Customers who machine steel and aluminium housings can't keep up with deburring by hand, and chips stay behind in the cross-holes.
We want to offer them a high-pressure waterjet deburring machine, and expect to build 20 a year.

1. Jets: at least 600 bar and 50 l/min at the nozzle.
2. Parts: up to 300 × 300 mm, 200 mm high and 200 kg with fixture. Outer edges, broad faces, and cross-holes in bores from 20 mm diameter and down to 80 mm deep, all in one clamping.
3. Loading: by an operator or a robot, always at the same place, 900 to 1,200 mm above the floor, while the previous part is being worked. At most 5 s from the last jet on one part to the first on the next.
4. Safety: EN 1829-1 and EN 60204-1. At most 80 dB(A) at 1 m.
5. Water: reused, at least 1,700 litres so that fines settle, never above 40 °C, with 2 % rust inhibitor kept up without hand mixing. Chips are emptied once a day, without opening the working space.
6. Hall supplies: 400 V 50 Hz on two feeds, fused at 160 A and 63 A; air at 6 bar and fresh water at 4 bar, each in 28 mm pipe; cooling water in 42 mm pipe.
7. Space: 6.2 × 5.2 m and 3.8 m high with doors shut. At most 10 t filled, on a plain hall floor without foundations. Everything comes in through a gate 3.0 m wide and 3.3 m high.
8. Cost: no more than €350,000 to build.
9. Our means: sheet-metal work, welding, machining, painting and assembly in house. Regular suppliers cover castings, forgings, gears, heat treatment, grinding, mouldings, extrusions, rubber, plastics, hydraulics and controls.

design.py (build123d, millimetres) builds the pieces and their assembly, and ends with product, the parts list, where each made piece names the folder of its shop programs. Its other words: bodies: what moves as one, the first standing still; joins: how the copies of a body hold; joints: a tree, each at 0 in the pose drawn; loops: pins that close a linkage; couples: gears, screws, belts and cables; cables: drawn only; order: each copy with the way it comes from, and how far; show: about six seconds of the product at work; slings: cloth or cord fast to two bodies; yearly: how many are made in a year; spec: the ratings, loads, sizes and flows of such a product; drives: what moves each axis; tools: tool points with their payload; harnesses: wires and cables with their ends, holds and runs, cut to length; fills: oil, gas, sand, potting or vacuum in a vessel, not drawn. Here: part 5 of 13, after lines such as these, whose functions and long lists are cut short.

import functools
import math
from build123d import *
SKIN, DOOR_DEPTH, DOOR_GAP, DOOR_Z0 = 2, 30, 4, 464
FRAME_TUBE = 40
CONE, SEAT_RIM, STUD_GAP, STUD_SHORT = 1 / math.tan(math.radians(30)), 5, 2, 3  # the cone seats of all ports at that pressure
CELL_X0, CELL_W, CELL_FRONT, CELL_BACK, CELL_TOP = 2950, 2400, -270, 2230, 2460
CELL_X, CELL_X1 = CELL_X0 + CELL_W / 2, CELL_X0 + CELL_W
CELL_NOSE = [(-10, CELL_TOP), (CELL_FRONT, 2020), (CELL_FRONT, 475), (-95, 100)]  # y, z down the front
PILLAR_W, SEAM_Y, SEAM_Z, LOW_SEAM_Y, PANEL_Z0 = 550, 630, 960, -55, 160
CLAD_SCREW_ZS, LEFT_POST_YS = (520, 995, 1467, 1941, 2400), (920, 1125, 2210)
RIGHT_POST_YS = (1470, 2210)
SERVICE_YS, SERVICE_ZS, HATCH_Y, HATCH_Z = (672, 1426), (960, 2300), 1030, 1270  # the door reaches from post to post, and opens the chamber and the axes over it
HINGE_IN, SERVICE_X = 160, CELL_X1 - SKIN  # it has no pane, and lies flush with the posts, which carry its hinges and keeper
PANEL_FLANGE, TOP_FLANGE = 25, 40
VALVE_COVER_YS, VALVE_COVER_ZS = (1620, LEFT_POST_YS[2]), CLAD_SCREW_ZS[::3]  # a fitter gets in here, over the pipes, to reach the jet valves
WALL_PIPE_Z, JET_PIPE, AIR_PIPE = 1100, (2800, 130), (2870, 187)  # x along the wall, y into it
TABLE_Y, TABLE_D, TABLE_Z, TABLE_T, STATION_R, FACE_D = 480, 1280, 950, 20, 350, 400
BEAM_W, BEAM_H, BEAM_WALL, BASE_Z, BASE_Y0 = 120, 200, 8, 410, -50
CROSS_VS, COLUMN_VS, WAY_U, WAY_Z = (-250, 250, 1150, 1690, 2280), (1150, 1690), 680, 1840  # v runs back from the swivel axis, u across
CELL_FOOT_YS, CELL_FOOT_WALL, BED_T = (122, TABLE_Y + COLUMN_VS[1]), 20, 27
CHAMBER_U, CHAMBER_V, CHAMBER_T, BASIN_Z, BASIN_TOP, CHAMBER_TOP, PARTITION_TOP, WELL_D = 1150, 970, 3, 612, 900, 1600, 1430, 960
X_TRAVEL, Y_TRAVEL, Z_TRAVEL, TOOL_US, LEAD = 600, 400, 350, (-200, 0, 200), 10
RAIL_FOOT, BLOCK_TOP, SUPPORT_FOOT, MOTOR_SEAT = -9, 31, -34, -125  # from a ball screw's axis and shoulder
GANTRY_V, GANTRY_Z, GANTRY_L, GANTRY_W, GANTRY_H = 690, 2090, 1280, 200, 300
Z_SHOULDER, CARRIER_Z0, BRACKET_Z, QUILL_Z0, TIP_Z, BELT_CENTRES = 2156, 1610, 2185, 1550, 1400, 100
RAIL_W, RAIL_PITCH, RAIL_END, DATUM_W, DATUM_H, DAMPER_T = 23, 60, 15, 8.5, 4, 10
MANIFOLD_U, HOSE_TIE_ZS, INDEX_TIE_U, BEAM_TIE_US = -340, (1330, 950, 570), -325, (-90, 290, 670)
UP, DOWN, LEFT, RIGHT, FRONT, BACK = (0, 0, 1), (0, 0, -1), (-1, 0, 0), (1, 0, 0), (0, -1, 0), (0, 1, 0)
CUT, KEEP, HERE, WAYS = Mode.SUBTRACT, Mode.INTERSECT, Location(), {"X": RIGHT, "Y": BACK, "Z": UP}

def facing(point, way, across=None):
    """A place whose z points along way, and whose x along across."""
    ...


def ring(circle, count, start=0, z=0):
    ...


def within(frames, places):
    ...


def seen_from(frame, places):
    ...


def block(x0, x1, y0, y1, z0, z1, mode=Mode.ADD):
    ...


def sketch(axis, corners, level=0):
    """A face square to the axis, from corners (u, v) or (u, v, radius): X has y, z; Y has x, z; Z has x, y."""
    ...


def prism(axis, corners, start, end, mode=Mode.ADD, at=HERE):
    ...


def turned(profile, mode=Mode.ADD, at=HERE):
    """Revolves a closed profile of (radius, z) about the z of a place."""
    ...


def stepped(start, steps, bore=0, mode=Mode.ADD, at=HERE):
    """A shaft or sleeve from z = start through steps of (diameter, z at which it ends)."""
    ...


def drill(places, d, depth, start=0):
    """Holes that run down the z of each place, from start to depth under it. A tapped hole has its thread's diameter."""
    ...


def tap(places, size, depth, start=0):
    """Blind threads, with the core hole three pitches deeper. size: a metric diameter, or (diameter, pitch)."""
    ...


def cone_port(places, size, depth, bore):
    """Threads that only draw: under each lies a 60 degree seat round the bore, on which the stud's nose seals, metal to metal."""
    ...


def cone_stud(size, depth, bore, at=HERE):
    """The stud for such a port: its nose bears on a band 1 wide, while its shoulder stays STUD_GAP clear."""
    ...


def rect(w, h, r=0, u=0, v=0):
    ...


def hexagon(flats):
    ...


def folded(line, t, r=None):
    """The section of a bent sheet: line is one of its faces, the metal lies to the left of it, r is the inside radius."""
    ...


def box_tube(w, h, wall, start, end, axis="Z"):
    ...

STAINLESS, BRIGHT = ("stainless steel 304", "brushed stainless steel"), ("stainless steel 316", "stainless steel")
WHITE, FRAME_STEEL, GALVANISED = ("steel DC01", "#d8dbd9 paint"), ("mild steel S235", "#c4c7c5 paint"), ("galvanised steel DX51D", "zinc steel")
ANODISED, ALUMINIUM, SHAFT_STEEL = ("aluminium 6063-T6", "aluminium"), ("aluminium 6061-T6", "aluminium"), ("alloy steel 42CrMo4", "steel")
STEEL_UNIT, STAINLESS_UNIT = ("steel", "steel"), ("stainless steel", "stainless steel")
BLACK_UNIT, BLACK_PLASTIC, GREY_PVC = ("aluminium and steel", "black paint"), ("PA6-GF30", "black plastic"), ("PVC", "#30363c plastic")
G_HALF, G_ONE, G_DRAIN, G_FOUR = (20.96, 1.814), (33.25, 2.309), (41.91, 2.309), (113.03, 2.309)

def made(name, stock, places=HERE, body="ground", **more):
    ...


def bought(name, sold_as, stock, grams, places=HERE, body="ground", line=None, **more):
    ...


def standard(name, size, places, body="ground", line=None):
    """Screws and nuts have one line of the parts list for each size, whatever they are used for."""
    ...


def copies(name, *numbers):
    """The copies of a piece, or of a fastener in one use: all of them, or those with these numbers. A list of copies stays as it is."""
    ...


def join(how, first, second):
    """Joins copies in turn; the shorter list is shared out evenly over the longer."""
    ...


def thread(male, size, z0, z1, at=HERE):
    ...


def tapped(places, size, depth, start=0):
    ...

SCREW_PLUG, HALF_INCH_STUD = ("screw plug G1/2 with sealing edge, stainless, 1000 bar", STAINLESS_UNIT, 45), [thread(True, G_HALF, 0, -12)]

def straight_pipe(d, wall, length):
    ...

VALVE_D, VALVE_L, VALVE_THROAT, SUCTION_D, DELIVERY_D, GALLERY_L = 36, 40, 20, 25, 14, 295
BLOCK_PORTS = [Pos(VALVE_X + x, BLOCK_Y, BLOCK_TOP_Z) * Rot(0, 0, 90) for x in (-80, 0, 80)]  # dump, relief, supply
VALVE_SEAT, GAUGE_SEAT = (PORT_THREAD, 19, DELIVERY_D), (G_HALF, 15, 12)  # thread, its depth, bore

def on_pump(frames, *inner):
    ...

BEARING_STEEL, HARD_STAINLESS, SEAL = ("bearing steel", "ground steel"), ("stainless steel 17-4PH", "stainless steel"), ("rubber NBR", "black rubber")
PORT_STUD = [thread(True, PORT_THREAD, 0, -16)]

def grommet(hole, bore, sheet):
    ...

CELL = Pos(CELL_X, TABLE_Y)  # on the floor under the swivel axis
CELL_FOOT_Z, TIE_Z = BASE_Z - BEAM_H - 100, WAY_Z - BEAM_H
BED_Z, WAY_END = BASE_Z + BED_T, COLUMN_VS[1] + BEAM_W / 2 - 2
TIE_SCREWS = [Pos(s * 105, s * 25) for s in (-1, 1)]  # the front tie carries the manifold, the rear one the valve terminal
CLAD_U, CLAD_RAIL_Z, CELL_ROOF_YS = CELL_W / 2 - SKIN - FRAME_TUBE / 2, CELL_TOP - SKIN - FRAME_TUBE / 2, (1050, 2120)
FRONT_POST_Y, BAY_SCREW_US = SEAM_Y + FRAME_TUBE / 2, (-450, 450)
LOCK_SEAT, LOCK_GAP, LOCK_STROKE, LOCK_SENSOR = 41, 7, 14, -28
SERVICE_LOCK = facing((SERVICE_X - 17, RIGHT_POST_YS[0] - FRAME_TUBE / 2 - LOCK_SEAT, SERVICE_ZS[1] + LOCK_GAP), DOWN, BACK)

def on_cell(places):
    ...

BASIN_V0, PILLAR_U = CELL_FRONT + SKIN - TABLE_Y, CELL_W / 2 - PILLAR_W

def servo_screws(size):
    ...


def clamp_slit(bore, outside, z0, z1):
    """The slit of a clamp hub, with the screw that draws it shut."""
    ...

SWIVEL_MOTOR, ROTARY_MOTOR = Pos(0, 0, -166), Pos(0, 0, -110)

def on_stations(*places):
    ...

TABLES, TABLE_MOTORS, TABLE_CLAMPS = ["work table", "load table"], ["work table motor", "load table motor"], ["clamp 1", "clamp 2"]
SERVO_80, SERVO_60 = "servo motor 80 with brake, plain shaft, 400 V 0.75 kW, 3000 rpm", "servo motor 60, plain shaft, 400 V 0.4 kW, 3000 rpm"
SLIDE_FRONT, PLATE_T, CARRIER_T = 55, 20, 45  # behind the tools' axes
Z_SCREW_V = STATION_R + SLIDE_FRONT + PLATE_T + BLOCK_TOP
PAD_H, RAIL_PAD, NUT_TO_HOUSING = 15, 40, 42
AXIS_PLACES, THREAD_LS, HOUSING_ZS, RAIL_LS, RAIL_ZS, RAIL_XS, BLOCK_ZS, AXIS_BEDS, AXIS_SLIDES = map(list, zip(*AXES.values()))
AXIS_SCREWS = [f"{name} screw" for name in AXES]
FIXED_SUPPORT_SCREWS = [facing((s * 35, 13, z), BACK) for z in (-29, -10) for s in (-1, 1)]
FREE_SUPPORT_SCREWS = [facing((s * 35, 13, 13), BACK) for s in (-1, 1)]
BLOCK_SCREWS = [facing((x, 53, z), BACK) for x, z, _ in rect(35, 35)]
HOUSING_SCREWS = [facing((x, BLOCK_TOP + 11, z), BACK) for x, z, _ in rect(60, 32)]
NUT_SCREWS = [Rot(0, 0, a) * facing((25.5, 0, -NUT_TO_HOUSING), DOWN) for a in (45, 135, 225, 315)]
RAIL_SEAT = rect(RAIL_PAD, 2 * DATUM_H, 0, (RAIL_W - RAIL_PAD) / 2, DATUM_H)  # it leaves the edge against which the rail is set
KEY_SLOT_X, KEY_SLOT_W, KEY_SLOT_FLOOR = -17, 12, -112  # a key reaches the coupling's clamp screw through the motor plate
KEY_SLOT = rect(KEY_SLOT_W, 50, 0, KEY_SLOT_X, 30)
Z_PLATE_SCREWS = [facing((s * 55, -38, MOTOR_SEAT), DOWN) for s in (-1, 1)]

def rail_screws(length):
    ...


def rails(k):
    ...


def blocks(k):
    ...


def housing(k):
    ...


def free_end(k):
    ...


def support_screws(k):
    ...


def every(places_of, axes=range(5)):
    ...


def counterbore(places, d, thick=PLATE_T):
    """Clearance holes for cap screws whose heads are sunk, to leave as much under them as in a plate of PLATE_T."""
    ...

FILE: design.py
def make_nut_housing():  # nut housing 25
    with BuildPart() as part:
        block(-39, 39, -28, BLOCK_TOP, -30, 30)
        Hole(20)
        tap(NUT_SCREWS, 6, 28)
        tap(HOUSING_SCREWS, 8, 28)
    return part.part


def support_block(z0, z1, screws):
    block(-44, 44, SUPPORT_FOOT, 13, z0, z1)
    block(-26, 26, 0, 26, z0, z1)
    drill(screws, 9, 47)


def make_fixed_support():  # BK 20
    with BuildPart() as part:
        support_block(-37, -2, FIXED_SUPPORT_SCREWS)
        stepped(-37, [(30.1, -33.05), (36.1, -5.95), (30.1, -2)], mode=CUT)
        stepped(-2, [(40, DAMPER_T - 2)], 31)  # the nut meets this damper 3 to 5 past its travel
    return part.part


def make_fixed_support_inner():
    with BuildPart() as part:
        stepped(-52, [(34, -39), (30, -33), (36, -6), (30, 0)], 20)
    return part.part


def make_free_support():  # BF 20
    with BuildPart() as part:
        support_block(1, 26, FREE_SUPPORT_SCREWS)
        stepped(1, [(20.04, 13), (30, 26)], mode=CUT)  # the journal floats in the bore of its sealed bearing, whose rings aren't drawn
        stepped(1 - DAMPER_T, [(40, 1)], 31)  # damper
    return part.part


def make_axis_coupling():
    with BuildPart() as part:
        stepped(-115, [(49, -93), (42, -78), (49, -56)])
        stepped(-115, [(19, -79), (17, -56)], mode=CUT)
        for z in (-115, -71):
            clamp_slit(19, 49, z, z + 15)
    return part.part


def motor_plate(foot):  # servo 80 input
    block(-65, 65, foot, 42, MOTOR_SEAT, MOTOR_SEAT + PLATE_T)
    drill([Pos(0, 0, MOTOR_SEAT + PLATE_T)], 70, PLATE_T)
    drill(within([Pos(0, 0, MOTOR_SEAT)], servo_screws(80)), 6, 28)
    prism("Z", KEY_SLOT, KEY_SLOT_FLOOR, MOTOR_SEAT + PLATE_T, CUT)


def make_motor_plate():
    with BuildPart() as part:
        motor_plate(SUPPORT_FOOT - PAD_H)
    return part.part


def make_z_motor_plate():
    with BuildPart() as part:
        motor_plate(RAIL_FOOT - CARRIER_T)
        drill(Z_PLATE_SCREWS, 9, PLATE_T)
    return part.part


def rail_pad(length):  # rail bed 25
    with BuildPart() as part:
        block(-RAIL_PAD / 2, RAIL_PAD / 2, -RAIL_PAD, DATUM_H, -length / 2, length / 2)
        prism("Z", RAIL_SEAT, -length / 2, length / 2, CUT)
        tap(rail_screws(length), 6, 29)
    return part.part


def make_y_rail_pad():
    return rail_pad(RAIL_LS[0])


def make_x_rail_pad():
    return rail_pad(RAIL_LS[1])


def screw_pad(k):  # BK 20 base, BF 20 base
    with BuildPart() as part:
        block(-50, 50, SUPPORT_FOOT - PAD_H, SUPPORT_FOOT, MOTOR_SEAT + PLATE_T, THREAD_LS[k] + 30)
        drill(seen_from(AXIS_PLACES[k], support_screws(k)), 8, 62)
    return part.part


def make_y_screw_pad():
    return screw_pad(0)


def make_x_screw_pad():
    return screw_pad(1)


LINER_T = 1
GANTRY_Z0, COVER_Z0, HANGER_U = GANTRY_Z - GANTRY_H / 2, CHAMBER_TOP + CHAMBER_T + LINER_T, 450
GANTRY_FEET = on_cell([Pos(s * WAY_U, GANTRY_V, GANTRY_Z0) * Rot(0, 0, 90 + 90 * s) for s in (-1, 1)])
HANGERS = [Pos(s * HANGER_U, GANTRY_V + GANTRY_W / 2) for s in (-1, 1)]
HANGER_SCREWS = [facing((0, 6, GANTRY_Z0 + 25), BACK)]
STRIP_SCREWS = [facing((u, Z_SCREW_V + 31, CARRIER_Z0 - SKIN), DOWN) for u in (-120, 120)]
COVER_V0, SCREW_BEDS = STATION_R - 70, [rect(96, -2 * SUPPORT_FOOT, 0, u, Z_SCREW_V) for u in TOOL_US]
ROOF_SLOT = rect(X_TRAVEL + 2 * TOOL_US[2] + 90, 195, 20, 0, STATION_R + 52.5)
TOOL_PITCH, CARRIER_W, WIPER_HOLE = TOOL_US[1] - TOOL_US[0], 590, 78
Z_RAIL_SEATS = [rect(TOOL_PITCH - DATUM_W, 2 * DATUM_H, 0, u + RAIL_XS[2][0] + (RAIL_W - TOOL_PITCH + DATUM_W) / 2, Z_SCREW_V - RAIL_FOOT - DATUM_H) for u in (*TOOL_US, 2 * TOOL_PITCH)]


def make_gantry_beam():
    with BuildPart() as part:
        box_tube(GANTRY_W, GANTRY_H, BEAM_WALL, -GANTRY_L / 2, GANTRY_L / 2, "X")
        drill(seen_from(Pos(0, GANTRY_V, GANTRY_Z), within(HANGERS, HANGER_SCREWS)), 8, 16)
    return part.part


def make_gantry_foot():
    with BuildPart() as part:
        prism("Z", rect(160, 320, 10, 40), -PLATE_T, 0)
        counterbore(seen_from(GANTRY_FEET[0], within(blocks(0)[:2], BLOCK_SCREWS)), 6)
    return part.part


def make_gantry_tail():
    with BuildPart() as part:
        prism("Z", [(-150, GANTRY_V - 60), (150, GANTRY_V - 60), (150, GANTRY_V + 100, 40), (50, 1075, 10), (-50, 1075, 10), (-150, GANTRY_V + 100, 40)], GANTRY_Z0 - PLATE_T, GANTRY_Z0)
        counterbore(seen_from(CELL, within(housing(0), HOUSING_SCREWS)), 8)
    return part.part


def make_z_carrier():
    front = Z_SCREW_V - RAIL_FOOT
    with BuildPart() as part:
        block(-CARRIER_W / 2, CARRIER_W / 2, front - DATUM_H, front + CARRIER_T, CARRIER_Z0, CARRIER_TOP)
        for bed in Z_RAIL_SEATS + SCREW_BEDS:
            prism("Z", bed, CARRIER_Z0, CARRIER_TOP, CUT)
        tap(seen_from(CELL, within(every(rails, (2, 3, 4)), rail_screws(RAIL_LS[2]))), 6, 29)
        drill(seen_from(CELL, every(support_screws, (2, 3, 4))), 8, 67)
        tap(seen_from(CELL, within(AXIS_PLACES[2:], Z_PLATE_SCREWS)), 8, 42)
        tap(STRIP_SCREWS, 6, 20)
        tap(BRIDGE_SCREWS, 8, 20)
        counterbore(seen_from(CELL, within(blocks(1), BLOCK_SCREWS)), 6)
        counterbore(seen_from(CELL, within(housing(1), HOUSING_SCREWS)), 8, CARRIER_T)
    return part.part


def make_roof_slide():
    """The sheet that travels with the gantry and shuts the chamber roof's opening but for a slot."""
    with BuildPart() as part:
        prism("X", folded([(COVER_V0, COVER_Z0 + 30), (COVER_V0, COVER_Z0), (GANTRY_V + 125, COVER_Z0)], CHAMBER_T), -600, 600)
        prism("Z", ROOF_SLOT, CHAMBER_TOP, CELL_TOP, CUT)
    return part.part


def make_glide_liner():
    """One on each face of the roof slide, etched for the glue: the slide lies on the roof and the slot strip on the slide, and neither has a gap to keep."""
    with BuildPart() as part:
        prism("Z", rect(1200, 490, 10, 0, COVER_V0 + 252), 0, LINER_T)
        prism("Z", ROOF_SLOT, 0, LINER_T, CUT)
    return part.part


def make_slide_hanger():
    with BuildPart() as part:
        block(-50, 50, 0, 6, COVER_Z0 + CHAMBER_T, GANTRY_Z0 + 39)
        drill(HANGER_SCREWS, 9, 6)
    return part.part


def make_slot_strip():
    """The sheet that travels with the carrier and shuts that slot but for the three quills; with its edges folded up, its ends sag 0.5."""
    front, back, z, half = COVER_V0 + 10, COVER_V0 + 235, CARRIER_Z0 - SKIN, X_TRAVEL + TOOL_US[2] + 50
    with BuildPart() as part:
        prism("X", folded([(front, z + 25), (front, z), (back, z), (back, z + 25)], SKIN), -half, half)
        drill([Pos(u, STATION_R, CARRIER_Z0) for u in TOOL_US], WIPER_HOLE, SKIN)
        drill(STRIP_SCREWS, 6.6, SKIN)
    return part.part


def make_quill_wiper():
    return grommet(WIPER_HOLE, 70, SKIN)


def make_roof_bellows():
    folds, start = 20, -CHAMBER_T
    line = [(start + (COVER_V0 - start - 0.8) * k / folds, COVER_Z0 + (29 if k % 2 == 0 else 1)) for k in range(folds + 1)]
    with BuildPart() as part:
        prism("X", line + [(v + 0.8, z + 0.8) for v, z in line[::-1]][:1] + [(v, z + 1.5) for v, z in line[::-1]], -600, 600)
        block(-600, 600, start, start + 3, CHAMBER_TOP + CHAMBER_T, COVER_Z0 + 30)
        block(-600, 600, COVER_V0 - 1, COVER_V0, COVER_Z0 + 8, COVER_Z0 + 30)
    return part.part


RAIL_UNIT, SCREW_UNIT = "profile rail and carriage 25, standard, cut to length, 26.5 kN", "ball screw and nut 25 x 10, cut to length, 29 kN"
FIXED_UNIT, FREE_UNIT = "fixed screw support BK20 with lock nut and urethane damper, block 88 x 60, axis 34 high", "floating screw support BF20 with sealed bearing and urethane damper"
BLACKENED = ("steel C45", "blackened steel")
AXIS_MOTORS = [place * Pos(0, 0, MOTOR_SEAT) * Rot(0, 0, 180 if k else 0) for k, place in enumerate(AXIS_PLACES)] + on_stations(ROTARY_MOTOR * Rot(0, 0, 90))
for letter, axes in (("Y", [0]), ("X", [1]), ("Z", [2, 3, 4])):
    first = axes[0]
    bought(f"{letter} rail", RAIL_UNIT, BEARING_STEEL, round(3.21 * RAIL_LS[first]), every(rails, axes), AXIS_BEDS[first])
    standard(f"{letter} rail screw", "ISO4762 M6x25", within(every(rails, axes), rail_screws(RAIL_LS[first])), AXIS_BEDS[first])
    bought(f"{letter} screw", SCREW_UNIT, BEARING_STEEL, round(3.5 * THREAD_LS[first] + 230), [AXIS_PLACES[k] for k in axes], [AXIS_SCREWS[k] for k in axes], threads=[thread(True, (20, 1), -53, -38)])
BLOCK_BODIES = [slide for k, slide in enumerate(AXIS_SLIDES) for _ in blocks(k)]
bought("Rail block", RAIL_UNIT, BEARING_STEEL, 510, every(blocks), BLOCK_BODIES, threads=tapped(BLOCK_SCREWS, 6, 21, 13))
standard("Block screw", "ISO4762 M6x20", within(every(blocks), BLOCK_SCREWS), BLOCK_BODIES)
bought("Ball nut", SCREW_UNIT, BEARING_STEEL, 572, every(housing), AXIS_SLIDES)
made("Nut housing", BLACKENED, every(housing), AXIS_SLIDES)
standard("Ball nut screw", "ISO4762 M6x25", within(every(housing), NUT_SCREWS), AXIS_SLIDES)
standard("Housing screw", "ISO4762 M8x25", within(every(housing), HOUSING_SCREWS), AXIS_SLIDES)
bought("Fixed support", FIXED_UNIT, BLACKENED, 1035, AXIS_PLACES, AXIS_BEDS)
bought("Fixed support inner", FIXED_UNIT, BEARING_STEEL, 190, AXIS_PLACES, AXIS_SCREWS, threads=[thread(False, (20, 1), -52, -39)])

bought("Free support", FREE_UNIT, BLACKENED, 700, every(free_end), AXIS_BEDS)
standard("Support screw", "ISO4762 M8x60", every(support_screws), AXIS_BEDS)
bought("Axis coupling", "bellows coupling 15 N m, 49 x 59, clamp hubs 19 and 17", ("aluminium and stainless steel", "aluminium"), 215, within(AXIS_PLACES, [Rot(0, 0, 90)]), AXIS_SCREWS)
bought("Axis motor", SERVO_80, BLACK_UNIT, 2620, AXIS_MOTORS, AXIS_BEDS + ["swivel"] * 2)
bought("Axis motor shaft", SERVO_80, STEEL_UNIT, 260, AXIS_MOTORS, AXIS_SCREWS + TABLE_MOTORS)
standard("Axis motor screw", "ISO4762 M6x20", within(AXIS_MOTORS, servo_screws(80)), AXIS_BEDS + ["swivel"] * 2)
made("Motor plate", FRAME_STEEL, AXIS_PLACES[:2], AXIS_BEDS[:2])
made("Z motor plate", ALUMINIUM, AXIS_PLACES[2:], "carrier")
standard("Z motor plate screw", "ISO7380 M8x40", within(AXIS_PLACES[2:], Z_PLATE_SCREWS), "carrier")
made("Y rail pad", FRAME_STEEL, rails(0))
made("Y screw pad", FRAME_STEEL, AXIS_PLACES[0])
made("Gantry beam", FRAME_STEEL, CELL * Pos(0, GANTRY_V, GANTRY_Z), "gantry")
made("Gantry foot", FRAME_STEEL, GANTRY_FEET, "gantry")
made("Gantry tail", FRAME_STEEL, CELL, "gantry")
made("X rail pad", FRAME_STEEL, rails(1), "gantry")
made("X screw pad", FRAME_STEEL, AXIS_PLACES[1], "gantry")
made("Z carrier", ALUMINIUM, CELL, "carrier")
made("Roof slide", STAINLESS, CELL, "gantry")
made("Glide liner", ("PTFE slideway liner", "white plastic"), on_cell([Pos(0, 0, COVER_Z0 - LINER_T), Pos(0, 0, COVER_Z0 + CHAMBER_T)]), "gantry")
join("glue", "Glide liner", "Roof slide")
made("Slide hanger", STAINLESS, on_cell(HANGERS), "gantry")
standard("Hanger screw", "ISO7380 M8x16", on_cell(within(HANGERS, HANGER_SCREWS)), "gantry")
made("Slot strip", STAINLESS, CELL, "carrier")
standard("Slot strip screw", "ISO7380 M6x12", on_cell(STRIP_SCREWS), "carrier")
bought("Quill wiper", "rubber wiper ring for a rod of 70, buttons into a 78 hole in 2 mm sheet", SEAL, 12, on_cell([Pos(u, STATION_R, CARRIER_Z0) for u in TOOL_US]), "carrier")
bought("Roof bellows", "flat bellows way cover 1200 x 30, 10 folds, 60 to 500 long", ("coated polyester cloth", "black cloth"), 700, CELL, "gantry", flexible=True)
for first, second in (("Y rail pad", "Way beam"), ("Y screw pad", "Screw beam"), ("Motor plate", ["Screw beam-1", "Gantry beam-1"]), ("Gantry foot", "Gantry beam"), ("Gantry tail", "Gantry beam"),
                      ("X rail pad", "Gantry beam"), ("X screw pad", "Gantry beam"), ("Slide hanger", "Roof slide")):
    join("weld", first, second)  # pads, feet and motor plates go on with stock; frame and gantry are then stress-relieved, and their seats machined in line
join("glue", "Roof bellows", ["Chamber roof-1", "Roof slide-1"])  # self-adhesive hook-and-loop tape at both ends
BALL_SCREWS = copies("Y screw") + copies("X screw") + copies("Z screw")
join("clamp", "Axis coupling", BALL_SCREWS)
join("clamp", copies("Axis coupling") + copies("Rotary gearbox hub"), "Axis motor shaft")

# ---- Three jet spindles, about each tool's axis
TOOLS = on_cell([Pos(u, STATION_R) for u in TOOL_US])
SLIDES, SPINDLES, LANCE_MOTORS = ([f"{name} {k}" for k in (1, 2, 3)] for name in ("slide", "spindle", "lance motor"))
BRACKET_Z0, SLIDE_Z0, SLIDE_TOP, SHAFT_Z0, SHAFT_TOP, UNION_Z, PULLEY_D = BRACKET_Z - 100, 2020, 2255, QUILL_Z0 - 15, 2235, 2260, 43.42
LANCE_MOTOR = Pos(0, -BELT_CENTRES, BRACKET_Z - 10) * Rot(0, 0, 90)
BRACKET_SCREWS = [facing((x, SLIDE_FRONT - 20, z), FRONT) for x, z, _ in rect(140, 50, 0, 0, BRACKET_Z - 50)]
QUILL_SCREWS = within(ring(86, 3, 30), [facing((0, 0, BRACKET_Z0 - 8), DOWN)])
UNION_FORK, STAY_R, STAY_D, STAY_PIN_L, FORK_PLAY = Rot(0, 0, 45), 58, 10, 26, 1  # the union rides on its rotor alone; its fork stands loose round the stay
UNION_STAY = UNION_FORK * Pos(0, STAY_R, BRACKET_Z)
IDLER, IDLER_THROW = Pos(-32.4, -45, BRACKET_Z), 4  # half a turn takes up 1.3 of belt
NOSE_FLATS, NOSE_FLAT_L = [rect(6, 30, 0, s * 16.5) for s in (-1, 1)], 12  # a spanner of 27 holds the shaft while its nozzle is turned
UNION_ARM, UNION_REACH, UNION_DROP = Pos(0, 0, UNION_Z + 60) * Rot(0, 0, -35), 80, 35
UNION_INLET = UNION_ARM * facing((UNION_REACH, 0, -UNION_DROP), DOWN)
LANCE_THREAD, BRACKET_STEP, NOZZLE_L, NOZZLE_FLAT = (16, 1.5), -54, SHAFT_Z0 - TIP_Z, 12
TIP_D, TIP_L, ROTOR_SEAT, TIP_SEAT = 14, 16, (LANCE_THREAD, 20, 8), ((10, 1), 10, 5)
NOZZLE_NECK, NOZZLE_FLAT_ZS, PULLEY_TEETH = 110, (NOZZLE_L - 30, NOZZLE_L - 4), 28


def make_z_slide():
    with BuildPart() as part:
        block(-97, 97, SLIDE_FRONT, SLIDE_FRONT + PLATE_T, SLIDE_Z0, SLIDE_TOP)
        counterbore(seen_from(TOOLS[0], within(blocks(2), BLOCK_SCREWS)), 6)
        counterbore(seen_from(TOOLS[0], within(housing(2), HOUSING_SCREWS)), 8)
        drill(BRACKET_SCREWS, 8, 40)
    return part.part


def make_spindle_bracket():
    half = [(85, SLIDE_FRONT), (85, SLIDE_FRONT - 20), (52, SLIDE_FRONT - 20, 11), (52, -BELT_CENTRES - 35, 10)]
    with BuildPart() as part:
        prism("Z", half + [(-c[0], *c[1:]) for c in half[::-1]], BRACKET_Z0, BRACKET_Z)
        block(-60, 60, -200, BRACKET_STEP, BRACKET_Z0, LANCE_MOTOR.position.Z, CUT)
        drill([Pos(0, 0, BRACKET_Z)], 70, 100)
        drill([LANCE_MOTOR], 50, 0, -10)  # servo 60 input
        drill(within([LANCE_MOTOR], servo_screws(60)), 5, 18)
        drill(BRACKET_SCREWS, 9, 20)
        tap(QUILL_SCREWS, 6, 24)
        tap([IDLER], 6, 14)
        tap([UNION_STAY], 8, 16)
    return part.part


def make_quill():
    seat, bore = 46.99 / 2, 41 / 2  # housing seats 6005, M7
    with BuildPart() as part:
        turned([(seat + 0.5, QUILL_Z0), (33.5, QUILL_Z0), (35, QUILL_Z0 + 4), (35, BRACKET_Z0 - 8), (50, BRACKET_Z0 - 8), (50, BRACKET_Z0), (34.98, BRACKET_Z0), (34.98, BRACKET_Z - 2), (34, BRACKET_Z),
                (seat + 0.5, BRACKET_Z), (seat, BRACKET_Z - 0.5), (seat, BRACKET_Z - 12), (bore, BRACKET_Z - 12), (bore, QUILL_Z0 + 32), (seat, QUILL_Z0 + 32), (seat, QUILL_Z0 + 1)])
        drill(QUILL_SCREWS, 6.6, 8)
    return part.part


def spindle_shaft_blank():
    """It is relieved between its two bearing seats; the lip seal runs on its nose."""
    shoulder, seat = QUILL_Z0 + 20, 25.01 / 2  # k5
    with BuildPart() as part:
        turned([(4, SHAFT_Z0), (15, SHAFT_Z0), (16, SHAFT_Z0 + 3), (16, shoulder), (seat, shoulder), (seat, shoulder + 13), (seat - 0.5, shoulder + 15),
                (seat - 0.5, BRACKET_Z - 15), (seat, BRACKET_Z - 13), (seat, SHAFT_TOP - 1.5), (seat - 0.5, SHAFT_TOP), (4, SHAFT_TOP)])
    return part.part


def make_spindle_shaft():
    with BuildPart() as part:
        add(spindle_shaft_blank())
        for flat in NOSE_FLATS:
            prism("Z", flat, SHAFT_Z0, SHAFT_Z0 + NOSE_FLAT_L, CUT)
        tap([facing((0, 0, SHAFT_Z0), DOWN)], LANCE_THREAD, 20)
        cone_port([Pos(0, 0, SHAFT_TOP)], *ROTOR_SEAT)
    return part.part


def make_spindle_bearing_inner():
    return straight_pipe(32, 3.5, 12)


def make_spindle_bearing_outer():
    return straight_pipe(47, 7.25, 12)


def make_quill_seal():
    return straight_pipe(47.2, 7.8, 7)


def pulley(bore):
    gap = Solid.extrude(sketch("Z", [(PULLEY_D / 2 + x, y) for x, y in ((-2.1, -1), (0.2, -1.7), (0.2, 1.7), (-2.1, 1))], 5), (0, 0, 17))
    with BuildPart() as part:
        stepped(0, [(32, 4), (50, 5), (PULLEY_D, 22), (50, 23)], bore)
        add([place * gap for place in ring(0, PULLEY_TEETH)], mode=CUT)
    return part.part


def make_spindle_pulley():
    return pulley(25)


def make_motor_pulley():
    return pulley(14)


def make_lance_belt():  # without its teeth
    with BuildPart() as part:
        with BuildSketch():
            SlotCenterToCenter(BELT_CENTRES, PULLEY_D + 4, 90)
            SlotCenterToCenter(BELT_CENTRES, PULLEY_D, 90, mode=CUT)
        extrude(amount=15)
    return part.part


def make_belt_idler():  # roller, eccentric and clamping screw as one piece
    with BuildPart() as part:
        stepped(0, [(20, 5.5), (26, 21.5), (20, 24)], at=Pos(-IDLER_THROW))
        prism("Z", hexagon(19), 24, 29, at=Pos(-IDLER_THROW))
        stepped(-11, [(6, 29), (10, 35)])
        prism("Z", hexagon(5), 31.7, 35, CUT)
    return part.part


def make_union_stay():
    neck = UNION_Z - BRACKET_Z - 4
    top = neck + STAY_PIN_L
    with BuildPart() as part:
        turned([(0, -14), (3.2, -14), (4, -13.2), (4, -2.5), (3.1, -2.5), (3.1, 0), (7, 0), (7, neck), (STAY_D / 2, neck), (STAY_D / 2, top - 1), (STAY_D / 2 - 1, top), (0, top)])
        drill([facing((STAY_D, 0, neck - 10), RIGHT)], 5, 2 * STAY_D)  # for a tommy bar
    return part.part


def make_rotary_union():
    """Its inlet elbow points down beside the bracket, for the hose's hanging loop."""
    elbow = UNION_ARM * facing((UNION_REACH, 0, 0), RIGHT)
    with BuildPart() as part:
        prism("Z", rect(26, STAY_R + 10, 5, 0, STAY_R / 2 + 5), UNION_Z, UNION_Z + 8, at=UNION_FORK)
        stepped(UNION_Z, [(56, UNION_Z + 85)])
        stepped(-UNION_REACH, [(20, 0)], at=elbow)
        stepped(-UNION_DROP - 14, [(24, 0)], at=UNION_INLET)
        stepped(UNION_Z, [(20.1, UNION_Z + 9.95), (36.1, UNION_Z + 40.05), (10, UNION_Z + 68)], mode=CUT)
        drill([elbow], 9, UNION_REACH)
        drill([UNION_INLET], 8, UNION_DROP + 7)
        prism("Z", rect(STAY_D + 2 * FORK_PLAY, 40, 5, 0, STAY_R + 12), UNION_Z, UNION_Z + 8, CUT, UNION_FORK)
    return part.part


def make_rotary_union_rotor():
    with BuildPart() as part:
        cone_stud(*ROTOR_SEAT, Pos(0, 0, SHAFT_TOP))
        stepped(SHAFT_TOP + STUD_GAP, [(20, UNION_Z + 10), (36, UNION_Z + 40)])
        prism("Z", hexagon(24), SHAFT_TOP + STUD_GAP, SHAFT_TOP + 14)
        drill([Pos(0, 0, UNION_Z + 40)], 7, 100)
    return part.part


def make_nozzle_stem():
    """From its tip's seat up to its thread; the narrow land on its shoulder seals on the shaft, metal to metal."""
    with BuildPart() as part:
        stepped(TIP_L, [(TIP_D, NOZZLE_NECK), (28, NOZZLE_L - 1), (19, NOZZLE_L), (LANCE_THREAD[0] - 2.3, NOZZLE_L + 3), (LANCE_THREAD[0], NOZZLE_L + 16)], TIP_SEAT[2])
        for s in (-1, 1):
            block(s * NOZZLE_FLAT, s * 20, -20, 20, *NOZZLE_FLAT_ZS, CUT)  # spanner flats
        tap([facing((0, 0, TIP_L), DOWN)], *TIP_SEAT[:2])
    return part.part


def nozzle_tip(floor):  # its hard insert is drawn in one with it
    """A wear part that screws into the stem and seals on it by a narrow land; its bore ends in a dome at the height floor."""
    (d, _), depth, bore = TIP_SEAT
    stepped(0, [(TIP_D, TIP_L - 0.5), (d + 2, TIP_L), (d, TIP_L + depth - 1)])
    for s in (-1, 1):
        block(-TIP_D, TIP_D, s * 6, s * TIP_D, TIP_L - 7, TIP_L - 0.5, CUT)  # spanner flats
    turned([(0, floor), (bore / 2, floor, bore / 2 - 0.1), (bore / 2, TIP_L + depth), (0, TIP_L + depth)], CUT)


def make_straight_nozzle():
    with BuildPart() as part:
        nozzle_tip(3)
        drill([Pos(0, 0, 5)], 2.2, 5)
    return part.part


def make_rotating_lance():
    with BuildPart() as part:
        nozzle_tip(3)
        drill(within(ring(0, 4), [facing((TIP_D / 2, 0, 7), RIGHT)]), 1.1, TIP_D / 2 - 1)
    return part.part


def make_fan_nozzle():
    with BuildPart() as part:
        nozzle_tip(1.5)
        prism("X", [(-1.15, 0), (1.15, 0), (0, 3)], -TIP_D, TIP_D, CUT)  # the V-groove cuts the dome in a lens, which spreads the jet
    return part.part


SPINDLE_BEARINGS = within(TOOLS, [Pos(0, 0, QUILL_Z0 + 20), Pos(0, 0, BRACKET_Z - 12)])
ROTARY_UNION, PULLEY_UNIT = "rotary union DN8, 1000 bar, 2000 rpm, rotor M16 x 1.5 with sealing cone, torque fork", ("steel", "blackened steel")
made("Z slide", ALUMINIUM, TOOLS, SLIDES)
made("Spindle bracket", ALUMINIUM, TOOLS, SLIDES)
standard("Spindle bracket screw", "ISO7380 M8x40", within(TOOLS, BRACKET_SCREWS), SLIDES)
made("Quill", BRIGHT, TOOLS, SLIDES)
standard("Quill screw", "ISO4762 M6x20", within(TOOLS, QUILL_SCREWS), SLIDES)
made("Spindle shaft", HARD_STAINLESS, TOOLS, SPINDLES, threads=tapped([Pos(0, 0, SHAFT_TOP), facing((0, 0, SHAFT_Z0), DOWN)], LANCE_THREAD, 18))
standard("Spindle bearing inner", "BEARING 6005", SPINDLE_BEARINGS, SPINDLES)
standard("Spindle bearing outer", "BEARING 6005", SPINDLE_BEARINGS, SLIDES)
bought("Quill seal", "radial shaft seal 32 x 47 x 7", SEAL, 10, within(TOOLS, [Pos(0, 0, QUILL_Z0)]), SLIDES)
bought("Lance motor", SERVO_60, BLACK_UNIT, 1140, within(TOOLS, [LANCE_MOTOR]), SLIDES)
bought("Lance motor shaft", SERVO_60, STEEL_UNIT, 160, within(TOOLS, [LANCE_MOTOR]), LANCE_MOTORS)
standard("Lance motor screw", "ISO4762 M5x16", within(TOOLS, within([LANCE_MOTOR], servo_screws(60))), SLIDES)
bought("Spindle pulley", "timing pulley 5M, 28 teeth, for belt 15, clamp hub 25", PULLEY_UNIT, 170, within(TOOLS, [Pos(0, 0, BRACKET_Z)]), SPINDLES)
bought("Motor pulley", "timing pulley 5M, 28 teeth, for belt 15, clamp hub 14", PULLEY_UNIT, 220, within(TOOLS, [Pos(0, -BELT_CENTRES, BRACKET_Z)]), LANCE_MOTORS)
bought("Lance belt", "timing belt 5M, 340 long, 15 wide", ("rubber CR", "black rubber"), 20, within(TOOLS, [Pos(0, -BELT_CENTRES / 2, BRACKET_Z + 6)]), SLIDES)
bought("Belt idler", "eccentric tension roller 26 x 16, throw 4, with clamping screw M6", STEEL_UNIT, 90, within(TOOLS, [IDLER]), SLIDES, threads=[thread(True, 6, 0, -11)])
made("Union stay", STAINLESS, within(TOOLS, [UNION_STAY]), SLIDES, threads=[thread(True, 8, -2.5, -13.2)])
bought("Rotary union", ROTARY_UNION, STAINLESS_UNIT, 1400, TOOLS, SLIDES)
bought("Rotary union rotor", ROTARY_UNION, STAINLESS_UNIT, 300, TOOLS, SPINDLES, threads=[thread(True, LANCE_THREAD, SHAFT_TOP, SHAFT_TOP - 17)])
NOZZLES = {"Straight nozzle": "one sapphire orifice 2.2", "Rotating lance": "four radial sapphire orifices 1.1", "Fan nozzle": "carbide fan insert, 25 degrees"}  # each has 3.8 mm2 of opening
NOZZLE_PLACES = within(TOOLS, [Pos(0, 0, TIP_Z)])
made("Nozzle stem", HARD_STAINLESS, NOZZLE_PLACES, SPINDLES, threads=[thread(True, LANCE_THREAD, NOZZLE_L + 3, NOZZLE_L + 16), thread(False, TIP_SEAT[0], TIP_L, TIP_L + TIP_SEAT[1])])
for (name, insert), place, body in zip(NOZZLES.items(), NOZZLE_PLACES, SPINDLES):
    bought(name, f"screw-in jet tip M10 x 1, 1000 bar, {insert}", STAINLESS_UNIT, 20, place, body, threads=[thread(True, TIP_SEAT[0], TIP_L, TIP_L + TIP_SEAT[1] - 1)])
for first, second in (("Spindle bearing inner", "Spindle shaft"), ("Spindle bearing outer", "Quill"), ("Quill seal", "Quill")):
    join("press", first, second)
join("clamp", "Spindle pulley", "Spindle shaft")
join("clamp", "Motor pulley", "Lance motor shaft")

# ---- Manifold with a jet valve for each spindle, and the terminal of their pilot valves, on the column ties
MANIFOLD, TERMINAL = on_cell([Pos(MANIFOLD_U, v, TIE_Z) for v in COLUMN_VS])
MANIFOLD_PORTS = [Pos(u, 0, 60) * Rot(0, 0, 90) for u in (-95, 40, 175)]
MANIFOLD_INLET, MANIFOLD_END, MANIFOLD_BOLTS = Pos(-225, 0, 60), facing((-260, 0, 23), LEFT), within(TIE_SCREWS, [Pos(0, 0, 51)])
TERMINAL_SCREWS, TERMINAL_PORTS = within(TIE_SCREWS, [Pos(0, 0, 8)]), [facing((56 - 16 * k, -30, 24), FRONT) for k in range(7)]
TERMINAL_INLET, TERMINAL_BUS, TERMINAL_INPUT = facing((-90, -82, 30), LEFT), Pos(78, 0, 75), facing((78, -30, 55), FRONT)


def make_valve_terminal():
    """Seven pilot valves and their bus node on a sub-base. Its air is shut off, filtered and set at the air unit, behind the pressure unit's first door."""
    with BuildPart() as part:
        prism("Z", rect(240, 76, 5), 0, 8)
        block(-90, 90, -30, 30, 8, 40)
        block(66, 90, -30, 30, 40, 75)
        for port in TERMINAL_PORTS:
            prism("Z", rect(15, 56, 2, port.position.X), 40, 72)
        block(-90, -60, -96, -30, 18, 42)  # supply plate
        drill(TERMINAL_SCREWS, 9, 8)
        drill(TERMINAL_PORTS, 4, 12)
        drill([TERMINAL_INLET], 8, 12)
    return part.part


def make_manifold():
    with BuildPart() as part:
        block(MANIFOLD_END.position.X, 215, -40, 40, 0, 60)
        drill([MANIFOLD_END], 12, 445)
        tap([MANIFOLD_END], G_HALF, 16)
        drill([MANIFOLD_INLET, *MANIFOLD_PORTS], DELIVERY_D, 44)
        cone_port([MANIFOLD_INLET, *MANIFOLD_PORTS], *VALVE_SEAT)
        drill(MANIFOLD_BOLTS, 9, 60)
        drill(MANIFOLD_BOLTS, 15, 0, -9)
    return part.part


def make_manifold_fitting():
    with BuildPart() as part:
        cone_stud(*VALVE_SEAT)
        stepped(STUD_GAP, [(32, 45)])
        for z in (STUD_GAP, 25):
            prism("Z", hexagon(36), z, z + 16)
        stepped(-30, [(12, 20), (22, 45)], mode=CUT)
    return part.part


made("Manifold", HARD_STAINLESS, MANIFOLD)
standard("Manifold bolt", "ISO4762 M8x60", within([MANIFOLD], MANIFOLD_BOLTS))
bought("Manifold plug", *SCREW_PLUG, MANIFOLD * MANIFOLD_END, line="Socket plug", threads=HALF_INCH_STUD)
bought("Manifold fitting", "swaged-ferrule fitting 22, stud M24 x 1.5 with sealing cone, 1000 bar", STAINLESS_UNIT, 260, [MANIFOLD * MANIFOLD_INLET, *on_pump(BLOCK_PORTS[2:])], threads=PORT_STUD)
# No valve stands between these two fittings: dump valve, relief valve, gauge and sensor serve the line right up to the jet valves
bought("Jet valve", "2/2 seat valve DN12, 1000 bar, air to open, spring to shut, coned inlet with loose gland nut M24 x 1.5", STAINLESS_UNIT, 5200, within([MANIFOLD], MANIFOLD_PORTS), threads=PORT_STUD)
bought("Valve terminal", "fieldbus terminal of seven 3/2 solenoid valves 24 V with four inputs", ("aluminium", "grey paint"), 1700, TERMINAL)
standard("Terminal screw", "ISO7380 M8x16", within([TERMINAL], TERMINAL_SCREWS))

# ---- Cable ways: each tray and chain has its x along the run and its z = 0 on the tray's floor
RUN_L, RUN_W, RUN_H, RUN_T, RUN_V = GANTRY_L, 90, 40, 3, 1410
CHAIN_W, CHAIN_H, CHAIN_R, CHAIN_LEG, CHAIN_START, CHAIN_T, BRIDGE_T = 70, 30, 140, 275, 710, 2.5, 4
CHAIN_BAND, CHAIN_ROOM = 8, 26
RUN_U, X_RUN_V, CARRIER_TOP = WAY_U + (BEAM_W + RUN_W) / 2, GANTRY_V + (GANTRY_W + RUN_W) / 2, Z_SHOULDER - MOTOR_SEAT - PLATE_T
X_RUN_Z = CARRIER_TOP + BRIDGE_T - 2 * CHAIN_R
X_RUN = CELL * Pos(-RUN_L / 2, X_RUN_V, X_RUN_Z)
Y_RUN, FIELD_RUN, FLOOR_RUN = (CELL * facing(start, UP, FRONT) for start in ((-RUN_U, RUN_V, X_RUN_Z - 2 * CHAIN_R), (RUN_U, RUN_V + 130, TIE_Z + 20), (0, WAY_END, BASE_Z - BEAM_H - RUN_H + RUN_T)))
RUN_TIES = (30, 290, 490, CHAIN_START - 25, 1030, RUN_L - 30)
CHAINS = within([Y_RUN, X_RUN], [Pos(CHAIN_START)])
FIXED_END_SCREWS, MOVING_END_SCREWS = ([Pos(25, s * 19, z + CHAIN_T) for s in (-1, 1)] for z in (0, 2 * CHAIN_R))
FINGER_US, FINGER_V, FINGER_Z, BRIDGE_TIE_V = [u - 95 for u in TOOL_US], 385, CARRIER_TOP - 50, 530
FINGER_GAP, HOSE_US, HOSE_TIE_V, LEDGE_V, LEDGE_Z = 136, [u - 79 for u in TOOL_US], 440, X_RUN_V + RUN_W / 2 + 35, CARRIER_TOP + BRIDGE_T + 45
TRUNK_TIE_US = (CHAIN_START - RUN_L / 2 - 25, -80, -200)
BRIDGE_SCREWS = [Pos(s * 100 - 18, Z_SCREW_V + 22, CARRIER_TOP + BRIDGE_T) for s in (-1, 1)]


def tie_holes(places, apart, t):
    drill(within(places, [Pos(0, s * apart / 2) for s in (-1, 1)]), 8, t)


def make_cable_tray():
    half = [(RUN_W / 2, -RUN_T), (RUN_W / 2, RUN_H - RUN_T)]
    with BuildPart() as part:
        prism("X", folded([(-y, z) for y, z in half[::-1]] + half, RUN_T), 0, RUN_L)
        tie_holes([Pos(x) for x in RUN_TIES], 24, RUN_T)
        drill(within([Pos(CHAIN_START)], FIXED_END_SCREWS), 6, CHAIN_T + RUN_T)
    return part.part


def make_energy_chain():
    """Two side bands with their cross bars, from the anchor round to the moving end's bracket."""
    outer, inner = CHAIN_R + CHAIN_H / 2, CHAIN_R - CHAIN_H / 2
    band = [(0, 0), (CHAIN_LEG + outer, 0, outer), (CHAIN_LEG + outer, 2 * outer, outer), (0, 2 * outer), (0, 2 * CHAIN_R), (CHAIN_LEG + inner, 2 * CHAIN_R, inner),
            (CHAIN_LEG + inner, CHAIN_H, inner), (0, CHAIN_H)]
    links = [Pos(CHAIN_LEG - 55 * k, 0, outer + s * CHAIN_R) for k in (1, 2, 3, 4) for s in (-1, 1)] + [Pos(CHAIN_LEG, 0, outer) * Rot(0, 22.5 * k, 0) * Pos(0, 0, CHAIN_R) for k in range(9)]
    with BuildPart() as part:
        for y in (-CHAIN_W / 2, CHAIN_W / 2 - CHAIN_BAND):
            prism("Y", band, y, y + CHAIN_BAND)
        bars = within(links, [Pos(0, 0, s * (CHAIN_ROOM + 2) / 2) for s in (-1, 1)])
        with Locations(*(bar for bar in bars if bar.position.Z > CHAIN_T)):  # without those that lie on the tray
            Box(14, CHAIN_W - CHAIN_BAND, 1.5)
        block(0, 50, -CHAIN_W / 2, CHAIN_W / 2, 2 * CHAIN_R, 2 * CHAIN_R + CHAIN_T)
        drill(MOVING_END_SCREWS, 6.6, CHAIN_T)
    return part.part


def make_chain_anchor():
    with BuildPart() as part:
        prism("Z", rect(50, CHAIN_W - 2 * CHAIN_BAND - 0.4, 3, 25), 0, CHAIN_T)
        drill(FIXED_END_SCREWS, 6.6, CHAIN_T)
    return part.part


def make_chain_arm():
    """It stands out of the gantry beam's open end."""
    with BuildPart() as part:
        block(-RUN_U - RUN_W / 2, 60 - GANTRY_L / 2, GANTRY_V - GANTRY_W / 2 + BEAM_WALL, GANTRY_V + GANTRY_W / 2 - BEAM_WALL, X_RUN_Z - 6, X_RUN_Z)
        drill(seen_from(CELL, within(CHAINS[:1], MOVING_END_SCREWS)), 6, CHAIN_T + 6)
        tie_holes(seen_from(CELL, [CHAINS[0] * Pos(-25, 0, 2 * CHAIN_R)]), 24, 6)
    return part.part


def make_cable_bridge():
    """From the carrier's top edge back to the chain; a finger turns down beside each slide for the loop to its lance motor, and a ledge lifts the jet hoses over the cables."""
    root, back, top = GANTRY_V - 40, X_RUN_V + RUN_W / 2, CARRIER_TOP + BRIDGE_T
    with BuildPart() as part:
        prism("X", folded([(LEDGE_V + 25, LEDGE_Z), (back, LEDGE_Z), (back, top), (FINGER_V, top), (FINGER_V, FINGER_Z - 14)], BRIDGE_T), FINGER_US[0] - 20, TOOL_US[2] - FINGER_GAP / 2)
        for u in TOOL_US[:2]:
            prism("Z", rect(FINGER_GAP, 2 * root, 20, u), 0, CELL_TOP, CUT)
        drill(BRIDGE_SCREWS, 9, BRIDGE_T)
        drill(seen_from(CELL, within(CHAINS[1:], MOVING_END_SCREWS)), 6, CHAIN_T + BRIDGE_T)
        tie_holes([Pos(u, X_RUN_V, top) for u in TRUNK_TIE_US], 24, BRIDGE_T)
        tie_holes([place for u in FINGER_US for place in (facing((u, BRIDGE_TIE_V, top), UP, FRONT), facing((u, FINGER_V, FINGER_Z), FRONT, DOWN))], 16, BRIDGE_T)
        tie_holes([facing((u, LEDGE_V, LEDGE_Z), UP, FRONT) for u in FINGER_US], 24, BRIDGE_T)
        drill([Pos(u - 12, HOSE_TIE_V, top) for u in HOSE_US], 8, BRIDGE_T)  # these ties go round the finger's edge
    return part.part


made("Cable tray", FRAME_STEEL, [Y_RUN, FIELD_RUN, FLOOR_RUN, X_RUN], ["ground"] * 3 + ["gantry"])
made("Chain arm", FRAME_STEEL, CELL, "gantry")
made("Cable bridge", STAINLESS, CELL, "carrier")
standard("Bridge screw", "ISO7380 M8x16", on_cell(BRIDGE_SCREWS), "carrier")
CHAIN_NAME = "energy chain 54 x 26 inside, radius 140, 18 links of 55, with end brackets"
bought("Chain anchor", CHAIN_NAME, BLACK_PLASTIC, 20, CHAINS, AXIS_BEDS[:2])
bought("Energy chain", CHAIN_NAME, BLACK_PLASTIC, 880, CHAINS, AXIS_SLIDES[:2])
standard("Chain screw", "ISO7380 M6x12", within(CHAINS, FIXED_END_SCREWS + MOVING_END_SCREWS), ["ground", "gantry", "gantry", "carrier"])
for first, second in ((copies("Cable tray", 1, 2), "Way beam"), ("Cable tray-3", copies("Cross beam", 3, 4)), (["Cable tray-4", "Chain arm-1"], "Gantry beam")):
    join("weld", first, second)


# ======== Cell: cladding and control cabinet
SIDE_SCREWS = [[facing((x, y, z), way) for y, zs in rows for z in zs] for x, way, rows in (
    (CELL_X0, LEFT, zip(LEFT_POST_YS, (CLAD_SCREW_ZS, CLAD_SCREW_ZS))),
    (CELL_X1, RIGHT, zip((FRONT_POST_Y, *RIGHT_POST_YS), (CLAD_SCREW_ZS[::4], CLAD_SCREW_ZS[::2], CLAD_SCREW_ZS[::2]))))]
VALVE_COVER_SCREWS = [facing((CELL_X0 - SKIN, y, z), LEFT) for y in VALVE_COVER_YS for z in VALVE_COVER_ZS]
PILLAR_SCREWS = [facing((CELL_X + s * CLAD_U, SEAM_Y - SKIN, z), FRONT) for s in (-1, 1) for z in CLAD_SCREW_ZS[3:]]
CELL_ROOF_SCREWS = [Pos(CELL_X + u, y, CELL_TOP + SKIN) for us, ys in (((-CLAD_U, CLAD_U), CELL_ROOF_YS), (BAY_SCREW_US, [FRONT_POST_Y])) for u in us for y in ys]
CELL_BULKHEADS = [facing((CELL_X0, y, WALL_PIPE_Z), LEFT) for _, y in (JET_PIPE, AIR_PIPE)]
WALL_PROFILE_Y, WALL_PROFILE_ZS = LEFT_POST_YS[0], (440, 1500)
PANEL = facing((CELL_X1 - PILLAR_W / 2, CELL_FRONT, 1550), FRONT)
PANEL_SCREWS = [Pos(x, y, 6) for x, y, _ in rect(380, 290)]
STOP_BUTTON = PANEL * Pos(0, -250)
CHEEKS = [Pos(CELL_X + s * (PILLAR_U - SKIN / 2)) for s in (-1, 1)]
BAY_U, BAY_DOOR_Y, BAY_DOOR_Z0, BAY_DOOR_H, BAY_DOOR_LIFT, GUIDE_WEB = PILLAR_U - SKIN, CELL_FRONT + 25, SEAM_Z - 50, 1100, 650, 8
BAY_DOOR, BAY_WINDOW = (facing((CELL_X, BAY_DOOR_Y, z), FRONT) for z in (BAY_DOOR_Z0 + BAY_DOOR_H / 2, 1500))
DOOR_CYLINDER, DOOR_CYLINDER_L = Pos(CELL_X + BAY_U - 20, BAY_DOOR_Y + 60, SEAM_Z + 12), BAY_DOOR_LIFT + 220
DOOR_CYLINDER_SCREWS, DOOR_PORT = [facing((20 + SKIN, 0, z), RIGHT) for z in (12, DOOR_CYLINDER_L - 12)], facing((34, 0, 36), RIGHT)
GUIDE_L, GUIDE_T, GUIDE_FRONT, GUIDE_BACK = 1050, 35, -34, 21  # a guide stands on its cheek at the door's middle, x into the bay
DOOR_GUIDES = [Pos(CELL_X + s * BAY_U, BAY_DOOR_Y + DOOR_DEPTH / 2, SEAM_Z + 4 + GUIDE_L / 2) * Rot(0, 90 + 90 * s, 0) for s in (-1, 1)]
GUIDE_GROOVE, GUIDE_SCREWS = rect(GUIDE_T, DOOR_DEPTH + 1, 0, GUIDE_WEB + GUIDE_T / 2), [facing((-SKIN, -25, z), LEFT) for z in (-400, 0, 400)]
CARRIAGE_SCREWS = [facing((-28, -60, z), FRONT) for z in (70, 150)]
BAY_LOCK = facing((CELL_X + BAY_U - LOCK_SEAT, BAY_DOOR_Y + DOOR_DEPTH + LOCK_GAP, BAY_DOOR_Z0 + BAY_DOOR_H + 7), FRONT)  # its bolt shoots over the shut door's top
CHEEK_GROMMET, GUARD_LOCKS = facing((CELL_X + BAY_U, 10, 1860), LEFT), {"service door": SERVICE_LOCK, "bay door": BAY_LOCK}

LOCK_MAGNETS = [facing((SERVICE_X - DOOR_DEPTH, SERVICE_LOCK.position.Y - 20, SERVICE_ZS[1] - 17), LEFT), BAY_LOCK * facing((0, LOCK_SENSOR, LOCK_GAP), DOWN)]
CELL_MIDDLE, BAY_WALL_STEP = Plane.YZ.offset(CELL_X), 40


def edge_flange(place, length, depth):
    """Folds a sheet's edge up, with a relief at each end. place: the edge's middle on the outer face, x along it, y into the sheet, z through it."""
    prism("Z", rect(length + 2 * SKIN, 6 * SKIN), 0, SKIN, CUT, place)
    prism("X", folded([(0, depth), (0, 0), (3 * SKIN, 0)], SKIN), -length / 2, length / 2, at=place)


def side_panel(front, more_edges=()):
    """A panel for the left side, from the corners of its front edge. Its top flange lies on the cladding rail, and the edges that no post or deck backs are folded inward."""
    toe, heel = LOW_SEAM_Y + 2, 352
    edges = [((SEAM_Y + 12, CELL_TOP), (CELL_BACK - 10, CELL_TOP), TOP_FLANGE), ((CELL_FOOT_YS[1] - 110, PANEL_Z0), (heel + 20, PANEL_Z0), PANEL_FLANGE),
             ((toe, BASE_Z + 10), (toe, BASIN_TOP - 10), PANEL_FLANGE), *((a, b, PANEL_FLANGE) for a, b in more_edges)]
    with BuildPart() as part:
        prism("X", [(SEAM_Y + 2, CELL_TOP), (CELL_BACK, CELL_TOP), (CELL_BACK, PANEL_Z0), (heel, PANEL_Z0, 10), (heel, 100, 10), (toe, 100), *front], CELL_X0, CELL_X0 + SKIN)
        prism("X", rect(200, 78, 5, CELL_FOOT_YS[0], 165), CELL_X0, CELL_X0 + SKIN, CUT)  # reach to the levelling nut
        for a, b, depth in edges:
            start, end = Vector(CELL_X0, *a), Vector(CELL_X0, *b)
            edge_flange(facing((start + end) / 2, RIGHT, tuple(start - end)), (end - start).length, depth)
    return part.part


def valve_opening(beyond):
    """An outline that stands so far beyond the valve cover's screws."""
    (y0, y1), (z0, z1) = VALVE_COVER_YS, VALVE_COVER_ZS
    return rect(y1 - y0 + 2 * beyond, z1 - z0 + 2 * beyond, 10, (y0 + y1) / 2, (z0 + z1) / 2)


def make_left_panel():
    step = SEAM_Z - 2
    with BuildPart() as part:
        add(side_panel([(LOW_SEAM_Y + 2, step), (SEAM_Y + 2, step)]))
        drill(SIDE_SCREWS[0], 9, SKIN)
        drill(CELL_ROOF_SCREWS, 9, 2 * SKIN)
        prism("X", valve_opening(-FRAME_TUBE / 2), CELL_X0, CELL_X0 + SKIN, CUT)
        drill(VALVE_COVER_SCREWS, 9, 2 * SKIN)
    return part.part


def make_valve_cover():
    with BuildPart() as part:
        prism("X", valve_opening(18), CELL_X0 - SKIN, CELL_X0)
        drill(VALVE_COVER_SCREWS, 9, SKIN)
    return part.part


def make_right_panel():
    """It leaves the service door and its hinge post free; sill and head are folded in."""
    sill, head, jamb, post = SERVICE_ZS[0] - 3, SERVICE_ZS[1] + 3, SERVICE_YS[1] + 2, SEAM_Y + FRAME_TUBE
    with BuildPart() as part:
        add(side_panel([(LOW_SEAM_Y + 2, sill), (jamb, sill), (jamb, head), (SEAM_Y + 2, head)],
                       [((post + 10, sill), (jamb - 10, sill)), ((jamb - 50, head), (post + 10, head))]))
        mirror(about=CELL_MIDDLE, mode=Mode.REPLACE)
        drill(SIDE_SCREWS[1], 9, SKIN)
        drill(CELL_ROOF_SCREWS, 9, 2 * SKIN)
    return part.part


def pillar_side():
    """The upper side of the left pillar, with a return to the post and three columns of vent slots."""
    with BuildPart() as part:
        prism("Z", folded([(CELL_X0 + 40, SEAM_Y), (CELL_X0, SEAM_Y), (CELL_X0, CELL_FRONT)], SKIN), SEAM_Z + 2, CELL_TOP)
        prism("X", [CELL_NOSE[0], CELL_NOSE[1], (CELL_FRONT, CELL_TOP)], CELL_X0, CELL_X0 + SKIN, CUT)
        block(CELL_X0, CELL_X0 + 40, SEAM_Y - 2 * SKIN, SEAM_Y, CELL_TOP - 4, CELL_TOP, CUT)
        drill(PILLAR_SCREWS[:2], 9, SKIN)
        with BuildSketch(Plane.YZ.offset(CELL_X0)):
            with Locations((379, 1184)):
                with GridLocations(77, 20, 3, 5):
                    SlotOverall(62, 7)
        extrude(amount=SKIN, mode=CUT)
    return part.part


def make_left_pillar_side():
    with BuildPart() as part:
        add(pillar_side())
        drill(CELL_BULKHEADS, 36.5, SKIN)
    return part.part


def make_right_pillar_side():  # in one with its shoe
    with BuildPart() as part:
        add(pillar_side())
        pillar_shoe(SEAM_Z + 2)
        mirror(about=CELL_MIDDLE, mode=Mode.REPLACE)
    return part.part


def pillar_shoe(top):
    prism("X", [(CELL_FRONT, top), *CELL_NOSE[2:], (LOW_SEAM_Y - 2, 100), (LOW_SEAM_Y - 2, top)], CELL_X0, CELL_X0 + SKIN)
